Subject: surge arresters for our 35 kV tee connectors

We supply cable connectors for 35 kV, 50 Hz switchgear and transformers. Utilities now want surge protection at the cable end. We need a touch-safe, separable surge arrester, one for each phase, that plugs into the back of our 630 A tee connector. We expect to build 3,000 a year and sell them at a middle price.

Ratings follow the usual standard tables: 40.8 kV continuous, 51 kV rated, at least 73 kV DC at 1 mA, and at most 134 kV residual at 5 kA. It must survive 100 kA high-current and 400 A long-duration impulses, and its housing 200 kV lightning impulse. If it fails, the network feeds 16 kA for 0.2 s. Nothing may burst out towards the fitter, who works from behind, opposite the connector.

The connector takes an EN 50181 interface E cone: 39.9 mm across the tip, 61.5 mm at the root, 103.7 mm long, with a 76 mm collar. Its M16 stud needs a thread 29 mm deep, with the contact face 0.8 mm proud of the cone's tip. The insulating plug that now closes the connector must close the arrester instead. It has the same cone, takes about 20 mm of M16 thread in its tip, and its cap fits an 80 mm collar. Earth braids have M10 lugs; the screen's earth wire needs a 3 mm hole.

Without that plug, keep it within 380 mm along the connector's axis, 125 mm across the phases and 650 mm high. One fitter lifts it, so 12 kg at most. Cable boxes see -25 to +40 °C and sometimes flood to 1 m for half an hour. Fitting and removal are done dead, with ordinary hand tools.

Our works moulds rubber and plastics, machines, presses and welds metal, winds composites and coats. Castings, forgings, extrusions, ceramics, springs and fasteners come from regular suppliers.

The designer's answer:

**How long the stack must be**

The ratings settle the core before anything else. I choose zinc oxide blocks with no series gap: they stop conducting by themselves after a surge, so there is no arc to put out. The blocks I plan on hold about 200 V/mm at 1 mA and let through about 350 V/mm at 5 kA. So 73 kV needs at least 365 mm of ceramic, and 134 kV allows at most 383 mm. Ten blocks of 37.5 mm make 375 mm: 75 kV and 131 kV. Nine would hold only 67.5 kV, and eleven would let through 144 kV. The blocks are 50 mm across.

A straight arrester, in line with the cone, would be the simplest body. But a front cone, a rear socket and the stack come to 103.7 + 103.7 + 375 = 582 mm, against 380 mm allowed. So the stack hangs down as a leg under a short head, and the arrester is a tee.

**One bolt, and a leg that need not swing**

The connector's M16 stud could screw straight into a contact fixed in the arrester. Then the whole body would have to spin, with a leg of about half a metre sweeping through the neighbouring phases. I make the contact a loose copper pipe, 30 mm across and 195 mm long. The fitter screws it on the stud, pushes the arrester over it, and clamps a lug against its end from behind with an M16 nut on a pin locked in the pipe. The pipe meeting the lug also stops the cone's travel.

At 30 Nm the nut pulls about 30 / (0.2 × 0.016) = 9.4 kN. The pipe bears on the lug over a ring from 21 to 28 mm, 270 mm², so the contact pressure is 35 MPa. The lug sits off centre towards the cone, which leaves 23.3 mm before the rear plug's tip for 20.6 mm of nut and washers. The pin reaches 20.7 mm into the plug.

A loose pipe needs clearance, and air beside a live conductor in a strong field will discharge. An aluminium tube, 35 × 1.5 mm, therefore lines the cone. It stands 1 mm clear of the pipe and is held at the same potential by a conductive rubber inner screen, which encloses the lug, the nut and the plug's tip. The air inside then has no field across it.

**Sharing the voltage**

The earthed skin draws charging current from the stack along its length, so the upper blocks take more than their share. I extend the inner screen as a skirt 137 mm down the blocks, 3 to 5 mm off the core. My estimate, still to be tested, is that the worst block takes about 12% of the voltage. At 40.8 kV that is 0.12 × 57.7 = 7 kV peak, against 7.5 kV at 1 mA.

The skirt sets the leg's size. It ends at 74 mm across; 15 mm of insulation and a 2.5 mm skin on each side make 109 mm. Below it the leg shrinks to 93 mm, with 16.5 mm over the 55 mm core.

At the 200 kV impulse the highest stress I find by the coaxial formula is on the liner inside the front collar: 200 / (17.5 × ln(35.5 / 17.5)) = 16 kV/mm. The formula misses the skirt's lower edge, rounded to only 2 mm, where the field crowds. A field calculation must settle that radius, and the worst block's share, before release. In the cone the rubber thins to 2.5 mm at the tip, where the connector's own rubber completes the wall.

**Pressing the blocks together without trapping air**

A ready-made glass tube would need clearance round the blocks, and that film of air would be stressed. I wind resin-filled glass tape directly on the stack instead and cure it into grooves in an aluminium electrode at each end.

The tape alone could hold the pressure, but not reliably. If it grows 5 ppm/K more than the ceramic, a 65 K swing moves 375 mm of stack by 0.12 mm. At roughly 23 kN/mm (412 mm² at about 21 GPa over 375 mm) the wrap would lose 2.8 kN, more than the whole preload. Four disc springs in series, pressed 0.3 mm each, give 2.2 kN at about 1.8 kN/mm and lose only 0.2 kN. That puts 1.1 MPa on the blocks. Aluminium shims of 0.5 mm bring each measured stack to within 0.25 mm, which is worth about 0.45 kN either way.

Springs are poor conductors, so four bowed copper foils carry the current round them: 4 × 25 × 0.4 = 40 mm². A cupped spacer carries the tape past the spring pack and leaves a gap of only 2 mm.

**The earthed end**

A brass stud screws into the bottom electrode with M14 and offers M10 to the braid. Its hexagon collar clamps a stainless cap over the foot of the leg, so loosening the braid's nut does not release the cap. The braid's lug lies on the collar and the fault current leaves there. The cap squeezes a band on the skin by 1 mm across, which seals and earths it. An O-ring keeps water out of the M14 thread.

**If the blocks break down**

Gas has to leave before the core bursts. Each block has a window of 25 × 15 mm in the wrap, 3,270 mm² in all, facing the connector. The skirt covers the top three and most of the fourth, so it has to split too. The rubber should split on that side, away from the fitter, while the rest of the wrap holds the pieces.

**Making and building it**

At 3,000 a year rubber moulds pay for themselves. Both screens are conductive EPDM, moulded over steel cores and mandrels, so the outer one's wall must strip off and the inner one's bores open outwards. The insulation is EPDM injected under vacuum between them, with the cone formed in a one-piece die so that no parting line crosses the sealing face. Electrodes and spacer are turned from 6061 bar; the top one has its lug milled. The stud is turned from hexagon brass. Pipe and liner start as stock tube. Shims and foils are blanked, and the cap is drawn from 1.5 mm sheet with a 3 mm inside corner. Blocks, springs, thrust washers, O-ring, pin, nuts and washers are bought.

Assembly starts with the foils on the spring pack. The pack goes over the bottom electrode's spigot, followed by spacer, shims, blocks and top electrode. The stack is compressed to length, its joints sealed with silicone, wrapped and baked. The inner screen is pushed over it, the core goes up into the outer screen, and the liner is seated. Then the insulation is injected and cured. Cap, stud with O-ring, washers and nut follow. The pin is locked into the pipe, which is packed with the line nut and its washers for fitting on site.

**Against the brief**

- 73 kV at 1 mA: 75 kV calculated, under 3% in hand; to be tested on each arrester.
- 134 kV residual: 131 kV calculated, only 2% in hand; to be tested.
- 40.8 kV continuous and 51 kV rated: to be tested. The worst block's margin is thin and depends on the ceramic's permittivity.
- 100 kA and 400 A impulses, and 200 kV on the housing: to be tested.
- 16 kA for 0.2 s: to be tested; only a short-circuit test can prove the venting. The foils see 400 A/mm² and warm by about 220 K, enough to melt their tin from a warm start. That stays open: foils of 0.5 mm would warm by only about 125 K, but the pack grows 0.8 mm taller and the spacer must change with it.
- Connector, plug and earth connections: met for the connector (cone 39.9 to 61.5 mm by 103.7 mm, 76 mm collar, M16 29 mm deep, face 0.8 mm proud) and earth (M10, 3 mm hole). The plug's cap fits the 80 mm cuff, but 20.7 mm of pin may bottom in about 20 mm of thread. I need the plug's true depth, and may have to set the pin deeper in the pipe.
- Touch-safe: not shown yet. Once it is plugged in, closed and earthed, skin, connector and the plug's cap cover every live part, but the skin's resistance to earth must be measured.
- Room: met, at 334 mm long (380 allowed), 109 mm wide (125) and 587 mm high (650).
- Mass: met, at 10.6 kg of 12 with the pipe; the blocks are 3.95 kg of it.
- Flooding and -25 to +40 °C: to be tested.
- Hand tools: met, with 16, 22 and 24 mm spanners and one deep 24 mm socket in a 36 mm chamber.
- Middle price: not costed, so not shown; it needs suppliers' prices and moulding times.

Two more weak spots remain. The liner's only electrical contact is its 16 mm seat in the inner screen, so primer must be kept off that end. And the preload depends on measuring and shimming every stack.

design.py (build123d, millimetres) builds the pieces and their assembly, and ends with product, the parts list, where each made piece names the folder of its shop programs. Its other words: joins: how the copies of a body hold; order: each copy with the way it comes from, and how far; stands: false if it is held, hung or bolted down; mounted: what a wall, door or bench holds; part_of: the larger machine; in_place: wound, tied or threaded where it sits; yearly: how many are made in a year; spec: the ratings, loads, sizes and flows of such a product; tools: tool points with their payload.

FILE: design.py
"""Screened separable surge arrester, 35 kV class.

The rubber pieces, the liner and the top electrode have their origin where the axes of head and leg cross.
"""
from functools import cache
from math import radians, tan

from build123d import *


# Cone and rear socket: interface E
CONE_TIP_D, CONE_ROOT_D, CONE_L, COLLAR_D = 39.9, 61.5, 103.7, 76
CONE_R = 1.5
LIP_T, STEP_D, STEP_T, STEP_R = 1.5, 71, 2, 0.7
SOCKET_GRIP = 1.5  # the socket is this much under its plug
LINER_D, LINER_WALL, LINER_EDGE = 35, 1.5, 0.3
LINER_X, LINER_LEAD = 20, 0.9  # the liner's inner end, and its lead into the inner screen

# Outer screen
WALL = 2.5
HEAD_D, CUFF_D = 94, 80
REAR_X, FRONT_X = -130, 96
REAR_SHOULDER, FRONT_SHOULDER, SHOULDER_R = (-95, -85), (69, 79), 12
LEG_D, SHIN_D, LEG_L = 109, 93, 490
NECK_D, NECK_L, CROTCH_R = 93, 60, 12  # the leg narrows into the head
TAPER_Z, TAPER_R = (-264, -230), 20
BUTTON_D, BUTTON_T, BUTTON_NECK_D, BUTTON_H = 25, 5, 14, 10
TAB_W, TAB_H, TAB_R, TAB_HOLE, TAB_HOLE_AT = 18, 19, 10, 3, 10
TAB_T = 6
EAVE_H, EAVE_R = 1.5, 1  # a lip over the cap's rim sheds water

# Bottom cap and earth stud: M10
CAP_BORE, CAP_T, CAP_H, CAP_R = 95, 1.5, 15, 3
CAP_GRIP, CAP_HOLE = 1, 17  # the cap squeezes a band on the outer screen, and so seals and earths it
STUD_D, STUD_PITCH, STUD_L, STUD_POINT = 10, 1.5, 33.5, 1
HEX_AF, HEX_H, RUN_OUT = 22, 5, 3  # the stud's collar clamps the cap and is the seat of the braid's lug
SHANK_D, SHANK_PITCH, SHANK_L, SHANK_POINT = 14, 2, 26, 1.5  # the stud's end in the bottom electrode
TAP_DEPTH, DRILL_DEPTH, DRILL_POINT = 28, 34, 140
RING_ID, RING_CORD, RECESS_D, RECESS_DEPTH = 11, 2.5, 15, 3.5  # on the shank's relief, squeezed 20%
WASHER, LOCK_WASHER = (10.5, 20, 2), (10.5, 21, 1.8)  # bore, outside, thickness; the conical one pressed flat
NUT = (STUD_D, 16, 8.4)  # thread, across flats, height

# Line joint: M16. The cone is shipped empty; pipe, pin, washers and nut are packed with it, and are drawn as fitted
PIPE_D, PIPE_L, PIPE_EDGE = 30, 195, 1  # slides in the liner; its contact face stands just proud of the cone
PIPE_THREAD_L = 29  # the M16 socket of a bolted outer cone (EN 50181), for the tee connector's stud
PIPE_AF, FLATS_AT, FLATS_L = 24, 12, 16  # spanner flats
PIN_D, PIN_PITCH, PIN_L, PIN_ENGAGED, PIN_POINT = 16, 2, 80, 24, 0.6  # its free end takes the rear plug
LINE_WASHER, LINE_LOCK_WASHER, LINE_NUT = (17, 30, 3), (17, 30, 2.8), (PIN_D, 24, 14.8)

# Inner screen
BARREL_D, BARREL_X, BARREL_R = 54, (-38, 36), 5  # round the lug, its nut and the plug's tip
THROAT_D, THROAT_L, THROAT_R, CREASE_R = 46, 16, 10, 3
SCREEN_GRIP = 1.5  # on lug, core and liner, to keep all at line potential and the insulation out
# The skirt stands off the upper blocks and evens out the voltage down the stack
SKIRT_Z, SKIRT_D, SKIRT_BORE, SKIRT_R = -195, (69, 74), (61, 65), 2  # diameters at root and end

# Core
LUG_D, LUG_SEAT, LUG_HOLE, LUG_MOUTH = 36, 30, 17, 21  # lug for M16, countersunk to catch the pin
PALM_X, PALM_DROP, PALM_R = (-3, 9), 20, 2  # set toward the cone, to leave the nut room before the plug
ELECTRODE_H, GROOVE_AT, GROOVE_W, GROOVE_D, CHAMFER = 28, (5, 17), 6, 45, 0.5  # under the wrap
FOOT_LAND = 8  # below the wrap the insulation bonds to the bottom electrode and seals the core
BLOCKS, BLOCK_D, BLOCK_H = 10, 50, 37.5  # 75 kV at 1 mA and 200 V/mm
SHIMS, SHIM_T = 4, 0.5  # none to eight bring each measured stack to length within 0.25
SPRINGS, SPRING_OD, SPRING_ID, SPRING_T, SPRING_FREE = 4, 25, 12.2, 1.5, 2.05  # DIN 2093 A 25
SPRING_SET = 0.3  # each disc is pressed by this much: 2.2 kN on the blocks
THRUST = (12, 26, 1)  # AS 1226: bore, outside, thickness
SPIGOT_D, SPIGOT_ENTERS, SPACER_HOLE = 11.9, 4, 12.5
CUP_D, CUP_GAP = 47, 2  # the spacer's rim carries the tape past the springs, and leaves them their travel
SHUNTS, SHUNT_T, SHUNT_W, SHUNT_REACH = 4, 0.4, 25, 13.5  # 40 mm2 of foil, in bows that flex with the springs
WRAP_D, WRAP_R = 55, 2
VENT_L, VENT_W = 25, 15  # a window on each block lets a fault's gas out, away from the operator

CONE_X = FRONT_X + LIP_T + STEP_T
TIP_X = CONE_X + CONE_L
LINER_BORE = LINER_D - 2 * LINER_WALL
LINE_WASHER_X = PALM_X[0] - LINE_WASHER[2]
LINE_NUT_X = LINE_WASHER_X - LINE_LOCK_WASHER[2] - LINE_NUT[2]
RELIEF_END = CAP_T + RECESS_DEPTH
BOTTOM_H = FOOT_LAND + ELECTRODE_H
STACK_TOP = -LUG_SEAT - ELECTRODE_H
SPRING_H = SPRING_FREE - SPRING_SET
EYES_H = SHUNTS * SHUNT_T
PACK_H = SPRINGS * SPRING_H + 2 * THRUST[2] + 2 * EYES_H
SHUNT_H = PACK_H - EYES_H + SHUNT_T  # each lies one thickness above the last
SPIGOT_L = PACK_H + SPIGOT_ENTERS
CUP_DEPTH = PACK_H - CUP_GAP

# Heights above the stud's tip
FOOT_Z = STUD_L + HEX_H + CAP_T
HEAD_Z = FOOT_Z + LEG_L
WASHER_Z = STUD_L - WASHER[2]
NUT_Z = WASHER_Z - LOCK_WASHER[2] - NUT[2]
SHUNT_Z = FOOT_Z + BOTTOM_H
SPRING_Z = SHUNT_Z + EYES_H + THRUST[2]
STACK_Z = HEAD_Z + STACK_TOP - BLOCKS * BLOCK_H
SHIM_Z = STACK_Z - SHIMS * SHIM_T
SPACER_H = SHIM_Z - SHUNT_Z - PACK_H

UP = (Align.CENTER, Align.CENTER, Align.MIN)
DOWN = (Align.CENTER, Align.CENTER, Align.MAX)


@cache
def tee(inset):
    """The solid tee, smaller by inset everywhere but at its three ends."""
    rear, front = REAR_X - inset, FRONT_X + inset
    neck, leg, shin = (d / 2 - inset for d in (NECK_D, LEG_D, SHIN_D))
    with BuildPart() as body:
        with BuildSketch(Plane.XZ):  # head
            Polygon((rear, -inset), (front, -inset), (front, COLLAR_D / 2), (FRONT_SHOULDER[1], COLLAR_D / 2),
                    (FRONT_SHOULDER[0], HEAD_D / 2), (REAR_SHOULDER[1], HEAD_D / 2),
                    (REAR_SHOULDER[0], CUFF_D / 2), (rear, CUFF_D / 2), align=None)
            fillet(vertices().filter_by_position(Axis.X, REAR_SHOULDER[0], FRONT_SHOULDER[1]), SHOULDER_R)
            offset(amount=-inset)
        revolve(axis=Axis.X)
        with BuildSketch(Plane.XZ):  # leg
            with BuildLine():
                side = Polyline((neck, 0), (0, 0), (0, -LEG_L), (shin, -LEG_L), (shin, TAPER_Z[0]),
                                (leg, TAPER_Z[1]), (leg, -NECK_L))
                TangentArc(side @ 1, side @ 0, tangent=(0, 1))
            make_face()
            fillet(vertices().filter_by_position(Axis.Y, *TAPER_Z), TAPER_R)
        revolve(axis=Axis.Z)
        fillet(edges().filter_by(GeomType.BSPLINE), CROTCH_R + inset)
    return body.part


@cache
def screen_body():
    """The inner screen before its bores."""
    with BuildPart() as body:
        with Locations(Plane.YZ.offset(BARREL_X[0])):
            Cylinder(BARREL_D / 2, BARREL_X[1] - BARREL_X[0], rotation=(0, 0, 90), align=UP)
        fillet(edges().filter_by(GeomType.CIRCLE), BARREL_R)
        with BuildSketch(Plane.XZ):  # throat and grading skirt
            Polygon((0, 0), (0, STACK_TOP), (SKIRT_BORE[0] / 2, STACK_TOP), (SKIRT_BORE[1] / 2, SKIRT_Z), (SKIRT_D[1] / 2, SKIRT_Z),
                    (SKIRT_D[0] / 2, -LUG_SEAT), (THROAT_D / 2, -THROAT_L), (THROAT_D / 2, 0), align=None)
            fillet(vertices().filter_by(lambda v: v.X > 0 and v.Y <= STACK_TOP), SKIRT_R)
            fillet(vertices().filter_by_position(Axis.Y, -LUG_SEAT, -THROAT_L), THROAT_R)
        revolve(axis=Axis.Z)
        fillet(edges().filter_by(GeomType.BSPLINE), CREASE_R)
    return body.part


def cone(size=float):
    """Stepped flange and interface E cone; size maps each diameter, for the die."""
    tip, root, step, collar = (size(d) / 2 for d in (CONE_TIP_D, CONE_ROOT_D, STEP_D, COLLAR_D))
    with BuildPart() as body:
        with BuildSketch(Plane.XZ):
            Polygon((FRONT_X, 0), (TIP_X, 0), (TIP_X, tip), (CONE_X, root), (CONE_X, step),
                    (FRONT_X + LIP_T, step), (FRONT_X + LIP_T, collar), (FRONT_X, collar), align=None)
            fillet(vertices().filter_by(lambda v: v.X > FRONT_X and v.Y >= step), STEP_R)
            fillet(vertices().filter_by_position(Axis.Y, tip, root), CONE_R)
        revolve(axis=Axis.X)
    return body.part


@cache
def rear_bore():
    """Interface E socket, then the chamber for the M16 nut and the fitter's deep socket."""
    with BuildPart() as bore:
        with BuildSketch(Plane.XZ):
            Polygon((REAR_X, 0), (PALM_X[0], 0), (PALM_X[0], LUG_D / 2),
                    (REAR_X + CONE_L, (CONE_TIP_D - SOCKET_GRIP) / 2), (REAR_X, (CONE_ROOT_D - SOCKET_GRIP) / 2), align=None)
        revolve(axis=Axis.X)
    return bore.part


@cache
def front_bore():
    """The pipe's way to the palm, and the liner's seat in the inner screen."""
    with BuildPart() as bore:
        for x, d in ((PALM_X[1], LINER_BORE), (LINER_X, LINER_D - SCREEN_GRIP)):
            with Locations(Plane.YZ.offset(x)):
                Cylinder(d / 2, TIP_X - x, align=UP)
    return bore.part


@cache
def liner_body():
    """The liner before its bore."""
    with BuildPart() as body:
        with Locations(Plane.YZ.offset(LINER_X)):
            Cylinder(LINER_D / 2, TIP_X - LINER_X, align=UP)
        chamfer(edges().sort_by(Axis.X)[0], LINER_LEAD)
        chamfer(edges().sort_by(Axis.X)[-1], LINER_EDGE)
    return body.part


def lug(d):
    """A ball-ended neck with the palm's two flats."""
    with BuildPart() as body:
        with BuildSketch(Plane.XZ):
            with BuildLine():
                side = Polyline((0, d / 2), (0, -LUG_SEAT), (d / 2, -LUG_SEAT), (d / 2, 0))
                TangentArc(side @ 1, side @ 0, tangent=(0, 1))
            make_face()
        revolve(axis=Axis.Z)
        with BuildSketch(Plane.XZ):
            with Locations((PALM_X[0] - d / 2, 0), (PALM_X[1] + d / 2, 0)):
                RectangleRounded(d, 2 * PALM_DROP, PALM_R)
        extrude(amount=d, both=True, mode=Mode.SUBTRACT)
    return body.part


@cache
def leg_bore():
    """The core's seat in the inner screen; the palm's flats key it to the cone's axis."""
    with BuildPart() as bore:
        with Locations((0, 0, STACK_TOP)):
            Cylinder((WRAP_D - SCREEN_GRIP) / 2, ELECTRODE_H, align=UP)
        fillet(edges().sort_by(Axis.Z)[-1], WRAP_R)
        add(lug(LUG_D - SCREEN_GRIP))
    return bore.part


def grooves(z):
    """The two rings in which the wrap grips an electrode, from height z up."""
    with BuildPart() as rings:
        with BuildSketch(Plane.XZ):
            with Locations([(GROOVE_D / 2, z + at) for at in GROOVE_AT]):
                Rectangle((BLOCK_D - GROOVE_D) / 2, GROOVE_W, align=Align.MIN)
        revolve(axis=Axis.Z)
    return rings.part


def make_outer_screen():
    with BuildPart() as screen:
        add(tee(0))
        with BuildSketch(Plane.XZ):  # button
            with Locations((0, HEAD_D / 2 + BUTTON_H - BUTTON_T / 2)):
                SlotOverall(BUTTON_D, BUTTON_T)
                Rectangle(BUTTON_NECK_D, BUTTON_H, align=(Align.CENTER, Align.MAX))
            split(bisect_by=Plane.YZ)
        revolve(axis=Axis.Z)
        with BuildSketch(Plane.XZ):  # earthing tab
            with Locations((-LEG_D / 2, -HEAD_D / 2)):
                RectangleRounded(2 * TAB_W, 2 * TAB_H, TAB_R)
                with Locations((-TAB_HOLE_AT, -TAB_HOLE_AT)):
                    Circle(TAB_HOLE / 2, mode=Mode.SUBTRACT)
        extrude(amount=TAB_T / 2, both=True)
        with BuildSketch(Plane.XZ.shift_origin((0, 0, -LEG_L))):  # band in the cap, and the lip over its rim
            Rectangle((CAP_BORE + CAP_GRIP) / 2, CAP_H - CAP_T, align=Align.MIN)
            with Locations((0, CAP_H - CAP_T)):
                Rectangle(CAP_BORE / 2 + CAP_T, EAVE_H, align=Align.MIN)
            fillet(vertices().group_by(Axis.Y)[-1].sort_by(Axis.X)[-1], EAVE_R)
        revolve(axis=Axis.Z)
        fillet(edges().sort_by(Axis.Z)[0], CAP_R)
        add(tee(WALL), mode=Mode.SUBTRACT)
    return screen.part


def make_inner_screen():
    with BuildPart() as screen:
        add(screen_body())
        for bore in (rear_bore(), front_bore(), leg_bore()):
            add(bore, mode=Mode.SUBTRACT)
    return screen.part


def make_insulation():
    with BuildPart() as insulation:
        add(tee(WALL))
        add(cone())
        for room in (screen_body(), rear_bore(), liner_body(), Pos(Z=-LEG_L) * make_core_wrap()):
            add(room, mode=Mode.SUBTRACT)
        with Locations((0, 0, STACK_TOP)):
            Cylinder(BLOCK_D / 2, LEG_L, align=DOWN, mode=Mode.SUBTRACT)
    return insulation.part


def make_cone_liner():
    with BuildPart() as liner:
        add(liner_body())
        with Locations(Plane.YZ):
            Hole(LINER_BORE / 2, TIP_X)
        chamfer(edges().filter_by(GeomType.CIRCLE).group_by(SortBy.RADIUS)[0], LINER_EDGE)
    return liner.part


def make_connecting_pipe():
    with BuildPart() as pipe:
        Cylinder(PIPE_D / 2, PIPE_L, align=UP)
        chamfer(edges().filter_by(GeomType.CIRCLE), PIPE_EDGE)
        Hole((PIN_D - PIN_PITCH) / 2)
        with Locations(*faces().filter_by(Plane.XY)):
            CounterSinkHole(PIN_D / 2, PIN_D / 2 + CHAMFER, PIPE_THREAD_L, 90)
        with Locations((0, 0, FLATS_AT)), GridLocations(PIPE_AF + PIPE_D, 0, 2, 1):
            Box(PIPE_D, PIPE_D, FLATS_L, align=UP, mode=Mode.SUBTRACT)
    return pipe.part


def make_top_electrode():
    with BuildPart() as plug:
        with Locations((0, 0, STACK_TOP)):
            Cylinder(BLOCK_D / 2, ELECTRODE_H, align=UP)
        chamfer(edges().filter_by(GeomType.CIRCLE), CHAMFER)
        add(grooves(STACK_TOP), mode=Mode.SUBTRACT)
        add(lug(LUG_D))
        with Locations(Plane.YZ.offset(PALM_X[1])):
            CounterSinkHole(LUG_HOLE / 2, LUG_MOUTH / 2, counter_sink_angle=90)
    return plug.part


def make_bottom_electrode():
    drill = (SHANK_D - SHANK_PITCH) / 2
    with BuildPart() as plug:
        Cylinder(BLOCK_D / 2, BOTTOM_H, align=UP)
        chamfer(edges().filter_by(GeomType.CIRCLE), CHAMFER)
        add(grooves(FOOT_LAND), mode=Mode.SUBTRACT)
        Cylinder(SPIGOT_D / 2, BOTTOM_H + SPIGOT_L, align=UP)  # the springs' guide
        chamfer(edges().sort_by(Axis.Z)[-1], CHAMFER)
        with BuildSketch(Plane.XZ):  # O-ring recess and tapped hole
            Polygon((0, 0), (RECESS_D / 2 + CHAMFER, 0), (RECESS_D / 2, CHAMFER), (RECESS_D / 2, RECESS_DEPTH),
                    (SHANK_D / 2, RECESS_DEPTH), (SHANK_D / 2, TAP_DEPTH), (drill, TAP_DEPTH),
                    (drill, DRILL_DEPTH - drill / tan(radians(DRILL_POINT / 2))), (0, DRILL_DEPTH), align=None)
        revolve(axis=Axis.Z, mode=Mode.SUBTRACT)
    return plug.part


def make_spacer():
    with BuildPart() as spacer:
        Cylinder(BLOCK_D / 2, CUP_DEPTH + SPACER_H, align=UP)
        chamfer(edges().filter_by(GeomType.CIRCLE), CHAMFER)
        Cylinder(CUP_D / 2, CUP_DEPTH, align=UP, mode=Mode.SUBTRACT)
        Hole(SPACER_HOLE / 2)
    return spacer.part


def make_shim():
    with BuildPart() as shim:
        Cylinder(BLOCK_D / 2, SHIM_T, align=UP)
    return shim.part


def make_shunt():
    """As fitted; its arms spring apart over the free springs."""
    with BuildPart() as shunt:
        with BuildSketch(Plane.XZ):  # the bow round the spring pack
            with Locations((0, SHUNT_H / 2)):
                SlotCenterToCenter(2 * SHUNT_REACH, SHUNT_H)
            offset(amount=-SHUNT_T, mode=Mode.SUBTRACT)
        extrude(amount=SHUNT_W, both=True)
        with BuildSketch():  # eyes and strip
            Circle(SHUNT_W / 2)
            Rectangle(SHUNT_W, SHUNT_W, align=(Align.MIN, Align.CENTER))
            Circle(SPRING_ID / 2, mode=Mode.SUBTRACT)
        extrude(amount=SHUNT_H, mode=Mode.INTERSECT)
    return shunt.part


def make_core_wrap():
    top = LEG_L - LUG_SEAT
    with BuildPart() as wrap:
        with Locations((0, 0, FOOT_LAND)):
            Cylinder(WRAP_D / 2, top - FOOT_LAND, align=UP)
        fillet(edges().sort_by(Axis.Z)[-1], WRAP_R)
        Hole(BLOCK_D / 2, top)
        for z in (FOOT_LAND, top - ELECTRODE_H):
            add(grooves(z))
        with BuildSketch(Plane.YZ):  # vents, on the cone's side
            with Locations([(0, STACK_Z - FOOT_Z + (i + 0.5) * BLOCK_H) for i in range(BLOCKS)]):
                SlotOverall(VENT_L, VENT_W, rotation=90)
        extrude(amount=WRAP_D, mode=Mode.SUBTRACT)
    return wrap.part


def make_bottom_cap():
    with BuildPart() as cap:
        Cylinder(CAP_BORE / 2 + CAP_T, CAP_H, align=UP)
        fillet(edges().sort_by(Axis.Z)[0], CAP_R + CAP_T)
        offset(amount=-CAP_T, openings=faces().sort_by(Axis.Z)[-1])
        Hole(CAP_HOLE / 2)
    return cap.part


def make_varistor_block():
    with BuildPart() as block:
        Cylinder(BLOCK_D / 2, BLOCK_H, align=UP)
    return block.part


def make_disc_spring():
    """As fitted, about its middle plane."""
    low, high = -SPRING_H / 2, SPRING_H / 2
    with BuildPart() as disc:
        with BuildSketch(Plane.XZ):
            Polygon((SPRING_OD / 2, low), (SPRING_OD / 2, low + SPRING_T), (SPRING_ID / 2, high),
                    (SPRING_ID / 2, high - SPRING_T), align=None)
        revolve(axis=Axis.Z)
    return disc.part


def make_washer(bore, outside, thickness):
    with BuildPart() as washer:
        Cylinder(outside / 2, thickness, align=UP)
        Hole(bore / 2)
    return washer.part


def make_o_ring():
    with BuildPart() as ring:
        Torus((RING_ID + RING_CORD) / 2, RING_CORD / 2)
    return ring.part


def make_earth_stud():
    """The collar bears on the cap at z = 0."""
    with BuildPart() as stud:
        with BuildSketch():
            RegularPolygon(HEX_AF / 2, 6, major_radius=False)
        extrude(amount=-HEX_H)
        Cylinder(STUD_D / 2, HEX_H + STUD_L, align=DOWN)
        chamfer(edges().sort_by(Axis.Z)[0], STUD_POINT)
        Cylinder(SHANK_D / 2, SHANK_L, align=UP)
        chamfer(edges().sort_by(Axis.Z)[-1], SHANK_POINT)
        with BuildSketch(Plane.XZ):  # the thread's relief holds the O-ring
            with Locations((RING_ID / 2, CAP_T)):
                Rectangle(RING_CORD, RECESS_DEPTH, align=Align.MIN)
        revolve(axis=Axis.Z, mode=Mode.SUBTRACT)
    return stud.part


def make_threaded_pin():
    with BuildPart() as pin:
        Cylinder(PIN_D / 2, PIN_L, align=DOWN)
        chamfer(edges().sort_by(Axis.Z)[0], PIN_POINT)
    return pin.part


def make_nut(thread, across_flats, height):
    with BuildPart() as nut:
        with BuildSketch():
            RegularPolygon(across_flats / 2, 6, major_radius=False)
        extrude(amount=height)
        Hole(thread / 2)
    return nut.part


def on_cone_axis(x):
    return Location((x, 0, HEAD_Z), (0, 90, 0))


if __name__ == "__main__":
    head = Location((0, 0, HEAD_Z))
    block, shim, shunt = make_varistor_block(), make_shim(), make_shunt()
    disc, thrust = make_disc_spring(), make_washer(*THRUST)
    assembly = Compound(children=[
        head * make_outer_screen(),  # Outer screen-1
        head * make_insulation(),  # Insulation-1
        head * make_inner_screen(),  # Inner screen-1
        head * make_cone_liner(),  # Cone liner-1
        head * make_top_electrode(),  # Top electrode-1
        *[Location((0, 0, STACK_Z + i * BLOCK_H)) * block for i in range(BLOCKS)],  # Varistor block
        *[Location((0, 0, SHIM_Z + i * SHIM_T)) * shim for i in range(SHIMS)],  # Shim
        Location((0, 0, SHUNT_Z + CUP_GAP)) * make_spacer(),  # Spacer-1
        *[Location((0, 0, SHUNT_Z + i * SHUNT_T), 360 * i / SHUNTS) * shunt for i in range(SHUNTS)],  # Shunt
        *[Location((0, 0, SPRING_Z + z)) * thrust for z in (-THRUST[2], SPRINGS * SPRING_H)],  # Thrust washer
        *[Location((0, 0, SPRING_Z + (i + 0.5) * SPRING_H), (180 * i, 0, 0)) * disc for i in range(SPRINGS)],  # Disc spring
        Location((0, 0, FOOT_Z)) * make_bottom_electrode(),  # Bottom electrode-1
        Location((0, 0, FOOT_Z)) * make_core_wrap(),  # Core wrap-1
        Location((0, 0, FOOT_Z - CAP_T)) * make_bottom_cap(),  # Bottom cap-1
        Location((0, 0, FOOT_Z - CAP_T)) * make_earth_stud(),  # Earth stud-1
        Location((0, 0, FOOT_Z + RECESS_DEPTH / 2)) * make_o_ring(),  # O-ring-1
        Location((0, 0, WASHER_Z)) * make_washer(*WASHER),  # Washer-1
        Location((0, 0, NUT_Z + NUT[2])) * make_washer(*LOCK_WASHER),  # Lock washer-1
        Location((0, 0, NUT_Z)) * make_nut(*NUT),  # Nut-1
        on_cone_axis(PALM_X[1]) * make_connecting_pipe(),  # Connecting pipe-1
        on_cone_axis(PALM_X[1] + PIN_ENGAGED) * make_threaded_pin(),  # Threaded pin-1
        on_cone_axis(LINE_WASHER_X) * make_washer(*LINE_WASHER),  # Line washer-1
        on_cone_axis(LINE_NUT_X + LINE_NUT[2]) * make_washer(*LINE_LOCK_WASHER),  # Line lock washer-1
        on_cone_axis(LINE_NUT_X) * make_nut(*LINE_NUT),  # Line nut-1
    ])

ABOVE, BELOW, FRONT, REAR = [0, 0, 1], [0, 0, -1], [1, 0, 0], [-1, 0, 0]
product = {
    "name": "Separable T-connector surge arrester, 35 kV",
    "yearly": 3000,
    "pieces": {
        # Both screens are carbon-loaded conductive EPDM
        "Outer screen": {"folder": "outer_screen", "material": "rubber EPDM", "finish": "#151a2c rubber"},
        "Inner screen": {"folder": "inner_screen", "material": "rubber EPDM", "finish": "black rubber"},
        "Insulation": {"folder": "insulation", "material": "rubber EPDM", "finish": "#9aa7a5 rubber"},
        "Cone liner": {"folder": "cone_liner", "material": "aluminium 6063-T6", "finish": "aluminium", "inside": "black paint"},
        "Top electrode": {"folder": "top_electrode", "material": "aluminium 6061-T6", "finish": "tin"},
        "Bottom electrode": {"folder": "bottom_electrode", "material": "aluminium 6061-T6", "finish": "tin",
                             "threads": [{"male": False, "d": SHANK_D, "pitch": SHANK_PITCH,
                                          "from": [0, 0, RECESS_DEPTH], "to": [0, 0, TAP_DEPTH]}]},
        "Spacer": {"folder": "spacer", "material": "aluminium 6061-T6", "finish": "aluminium"},
        "Shim": {"folder": "shim", "material": "aluminium 1050-H14", "finish": "aluminium"},
        "Shunt": {"folder": "shunt", "material": "copper ETP", "finish": "tin"},
        # Glass-epoxy tape; the neutral-curing silicone sealant that keeps resin off the stack's joints and spacer is not drawn
        "Core wrap": {"folder": "core_wrap", "material": "insulation winding", "finish": "#b5b06a plastic"},
        "Bottom cap": {"folder": "bottom_cap", "material": "stainless steel 304", "finish": "stainless steel"},
        "Earth stud": {"folder": "earth_stud", "material": "brass C360", "finish": "tin",
                       "threads": [{"male": True, "d": SHANK_D, "pitch": SHANK_PITCH, "from": [0, 0, RELIEF_END], "to": [0, 0, SHANK_L]},
                                   {"male": True, "d": STUD_D, "pitch": STUD_PITCH,
                                    "from": [0, 0, -HEX_H - RUN_OUT], "to": [0, 0, -HEX_H - STUD_L]}]},
        "Connecting pipe": {"folder": "connecting_pipe", "material": "copper ETP", "finish": "tin",
                            "threads": [{"male": False, "d": PIN_D, "pitch": PIN_PITCH, "from": [0, 0, z], "to": [0, 0, z + PIPE_THREAD_L]}
                                        for z in (0, PIPE_L - PIPE_THREAD_L)]},
        "Varistor block": {"bought": "ZnO varistor disc 50 x 37.5, glazed side, 5.1 kV rated, 5 kA, 0.3 W",
                           "material": "ceramic ZnO varistor", "finish": "dark grey paint", "grams": 395},
        # The catalogue's DIN 2093 A 25, drawn at its fitted height
        "Disc spring": {"bought": "Belleville spring 25 x 12.2 x 1.5, 2.05 high free, 1.75 fitted, 2200 N", "material": "spring steel 51CrV4",
                        "finish": "phosphated, dark grey", "grams": 4.4},
        "Thrust washer": {"bought": "hardened thrust washer AS 1226, 12 x 26 x 1", "material": "spring steel", "finish": "steel", "grams": 3},
        "O-ring": {"bought": "ORING 11x2.5", "material": "rubber EPDM", "finish": "black rubber"},
        # The earth braid's lug goes between this washer and the stud's collar, at 20 N m; the stud stays tight, at 40 N m
        "Washer": {"bought": "ISO7089 M10", "material": "stainless steel 304", "finish": "stainless steel"},
        "Lock washer": {"bought": "conical spring washer M10, 10.5 x 21 x 1.8, 2.3 high free, stainless",
                        "material": "stainless spring steel 301", "finish": "stainless steel", "grams": 4},
        "Nut": {"bought": "ISO4032 M10", "material": "stainless steel 304", "finish": "stainless steel"},
        "Threaded pin": {"bought": "ROD M16x80", "finish": "zinc steel"},
        "Line washer": {"bought": "ISO7089 M16", "finish": "zinc steel"},
        "Line lock washer": {"bought": "conical spring washer M16, 17 x 30 x 2.8, 3.5 high free", "material": "spring steel",
                             "finish": "zinc steel", "grams": 11},
        "Line nut": {"bought": "ISO4032 M16", "finish": "zinc steel"},  # 30 N m
    },
    "joins": [
        *[["Insulation-1", f"{insert}-1", "overmould"]
          for insert in ("Outer screen", "Inner screen", "Cone liner", "Core wrap", "Bottom electrode")],
        ["Core wrap-1", "Top electrode-1", "glue"],  # the tape's own epoxy, cured in the grooves
        ["Core wrap-1", "Bottom electrode-1", "glue"],
        ["Core wrap-1", "Inner screen-1", "press"],
        ["Top electrode-1", "Inner screen-1", "press"],
        ["Cone liner-1", "Inner screen-1", "press"],
        ["Bottom cap-1", "Outer screen-1", "press"],
        ["Bottom cap-1", "Insulation-1", "glue"],  # sealant on the cap's floor
        ["Earth stud-1", "Bottom electrode-1", "glue"],  # thread locker
        ["Threaded pin-1", "Connecting pipe-1", "glue"],  # thread locker
    ],
    "order": [
        {"group": "spring pack", "steps": [
            {"put": ["Thrust washer-1"]},
            *[{"put": [f"Disc spring-{i + 1}"], "from": ABOVE, "travel": 10} for i in range(SPRINGS)],
            {"put": ["Thrust washer-2"], "from": ABOVE, "travel": 10},
            *[{"put": [f"Shunt-{i + 1}"], "from": side, "travel": 45} for i, side in enumerate((FRONT, [0, 1, 0], REAR, [0, -1, 0]))],
        ]},
        {"group": "core", "steps": [
            {"put": ["Bottom electrode-1"]},
            {"put": ["@spring pack"], "from": ABOVE, "travel": 30},
            {"put": ["Spacer-1"], "from": ABOVE, "travel": 20},
            *[{"put": [f"Shim-{i + 1}"], "from": ABOVE, "travel": 20} for i in range(SHIMS)],
            *[{"put": [f"Varistor block-{i + 1}"], "from": ABOVE, "travel": 20} for i in range(BLOCKS)],
            {"put": ["Top electrode-1"], "from": ABOVE, "travel": 20},
            {"put": ["Core wrap-1"], "in_place": "wound"},  # with the stack held compressed to length, then baked
            {"put": ["Inner screen-1"], "from": ABOVE, "travel": LUG_D - SKIRT_Z},
        ]},
        {"put": ["Outer screen-1"]},
        {"put": ["@core"], "from": BELOW, "travel": LEG_L + BARREL_D},
        {"put": ["Cone liner-1"], "from": FRONT, "travel": FRONT_X},
        {"put": ["Insulation-1"], "in_place": "poured"},  # injected and cured in a shut mould
        {"put": ["Bottom cap-1"], "from": BELOW, "travel": FOOT_Z},
        {"group": "terminal", "steps": [{"put": ["Earth stud-1"]}, {"put": ["O-ring-1"], "from": ABOVE, "travel": 30}]},
        {"put": ["@terminal"], "from": BELOW, "travel": FOOT_Z},
        *[{"put": [copy], "from": BELOW, "travel": FOOT_Z} for copy in ("Washer-1", "Lock washer-1", "Nut-1")],
        {"group": "contact rod", "steps": [{"put": ["Connecting pipe-1"]}, {"put": ["Threaded pin-1"], "from": REAR, "travel": 30}]},
        {"put": ["@contact rod"], "from": FRONT, "travel": PIPE_L + PIN_L},
        *[{"put": [copy], "from": REAR, "travel": 140} for copy in ("Line washer-1", "Line lock washer-1", "Line nut-1")],
    ],
    "stands": False,
    "mounted": ["Insulation-1", "Connecting pipe-1"],  # the cone sits in the connector, and the pipe on its M16 stud
    "part_of": "630 A separable tee connector",
    "spec": {
        "mates": [["Insulation-1", "cone E", [CONE_X, 0, HEAD_Z], FRONT], ["Insulation-1", "elbow E", [REAR_X, 0, HEAD_Z], REAR],
                  ["Connecting pipe-1", "M16"], ["Top electrode-1", "lug M16"],
                  ["Threaded pin-1", "stud M16", [PALM_X[1], 0, HEAD_Z], REAR], ["Earth stud-1", "stud M10", [0, 0, STUD_L], BELOW]],
        "swap": {"pull": REAR, "grip": "Outer screen-1", "release": "rear plug and M16 nut", "live": False, "tools": True},
        "volts": 35000, "hz": 50, "amps": 0.001, "ka": 16, "bil_kv": 200, "watts_lost": 3, "cooling": "AN", "ip": 67,
        "rated_kv": 51, "continuous_kv": 40.8, "discharge_ka": 5, "residual_kv": 134,
        "size": [PALM_X[1] + PIPE_L - REAR_X, LEG_D, HEAD_Z + HEAD_D / 2 + BUTTON_H], "grams": 10600,
    },
}
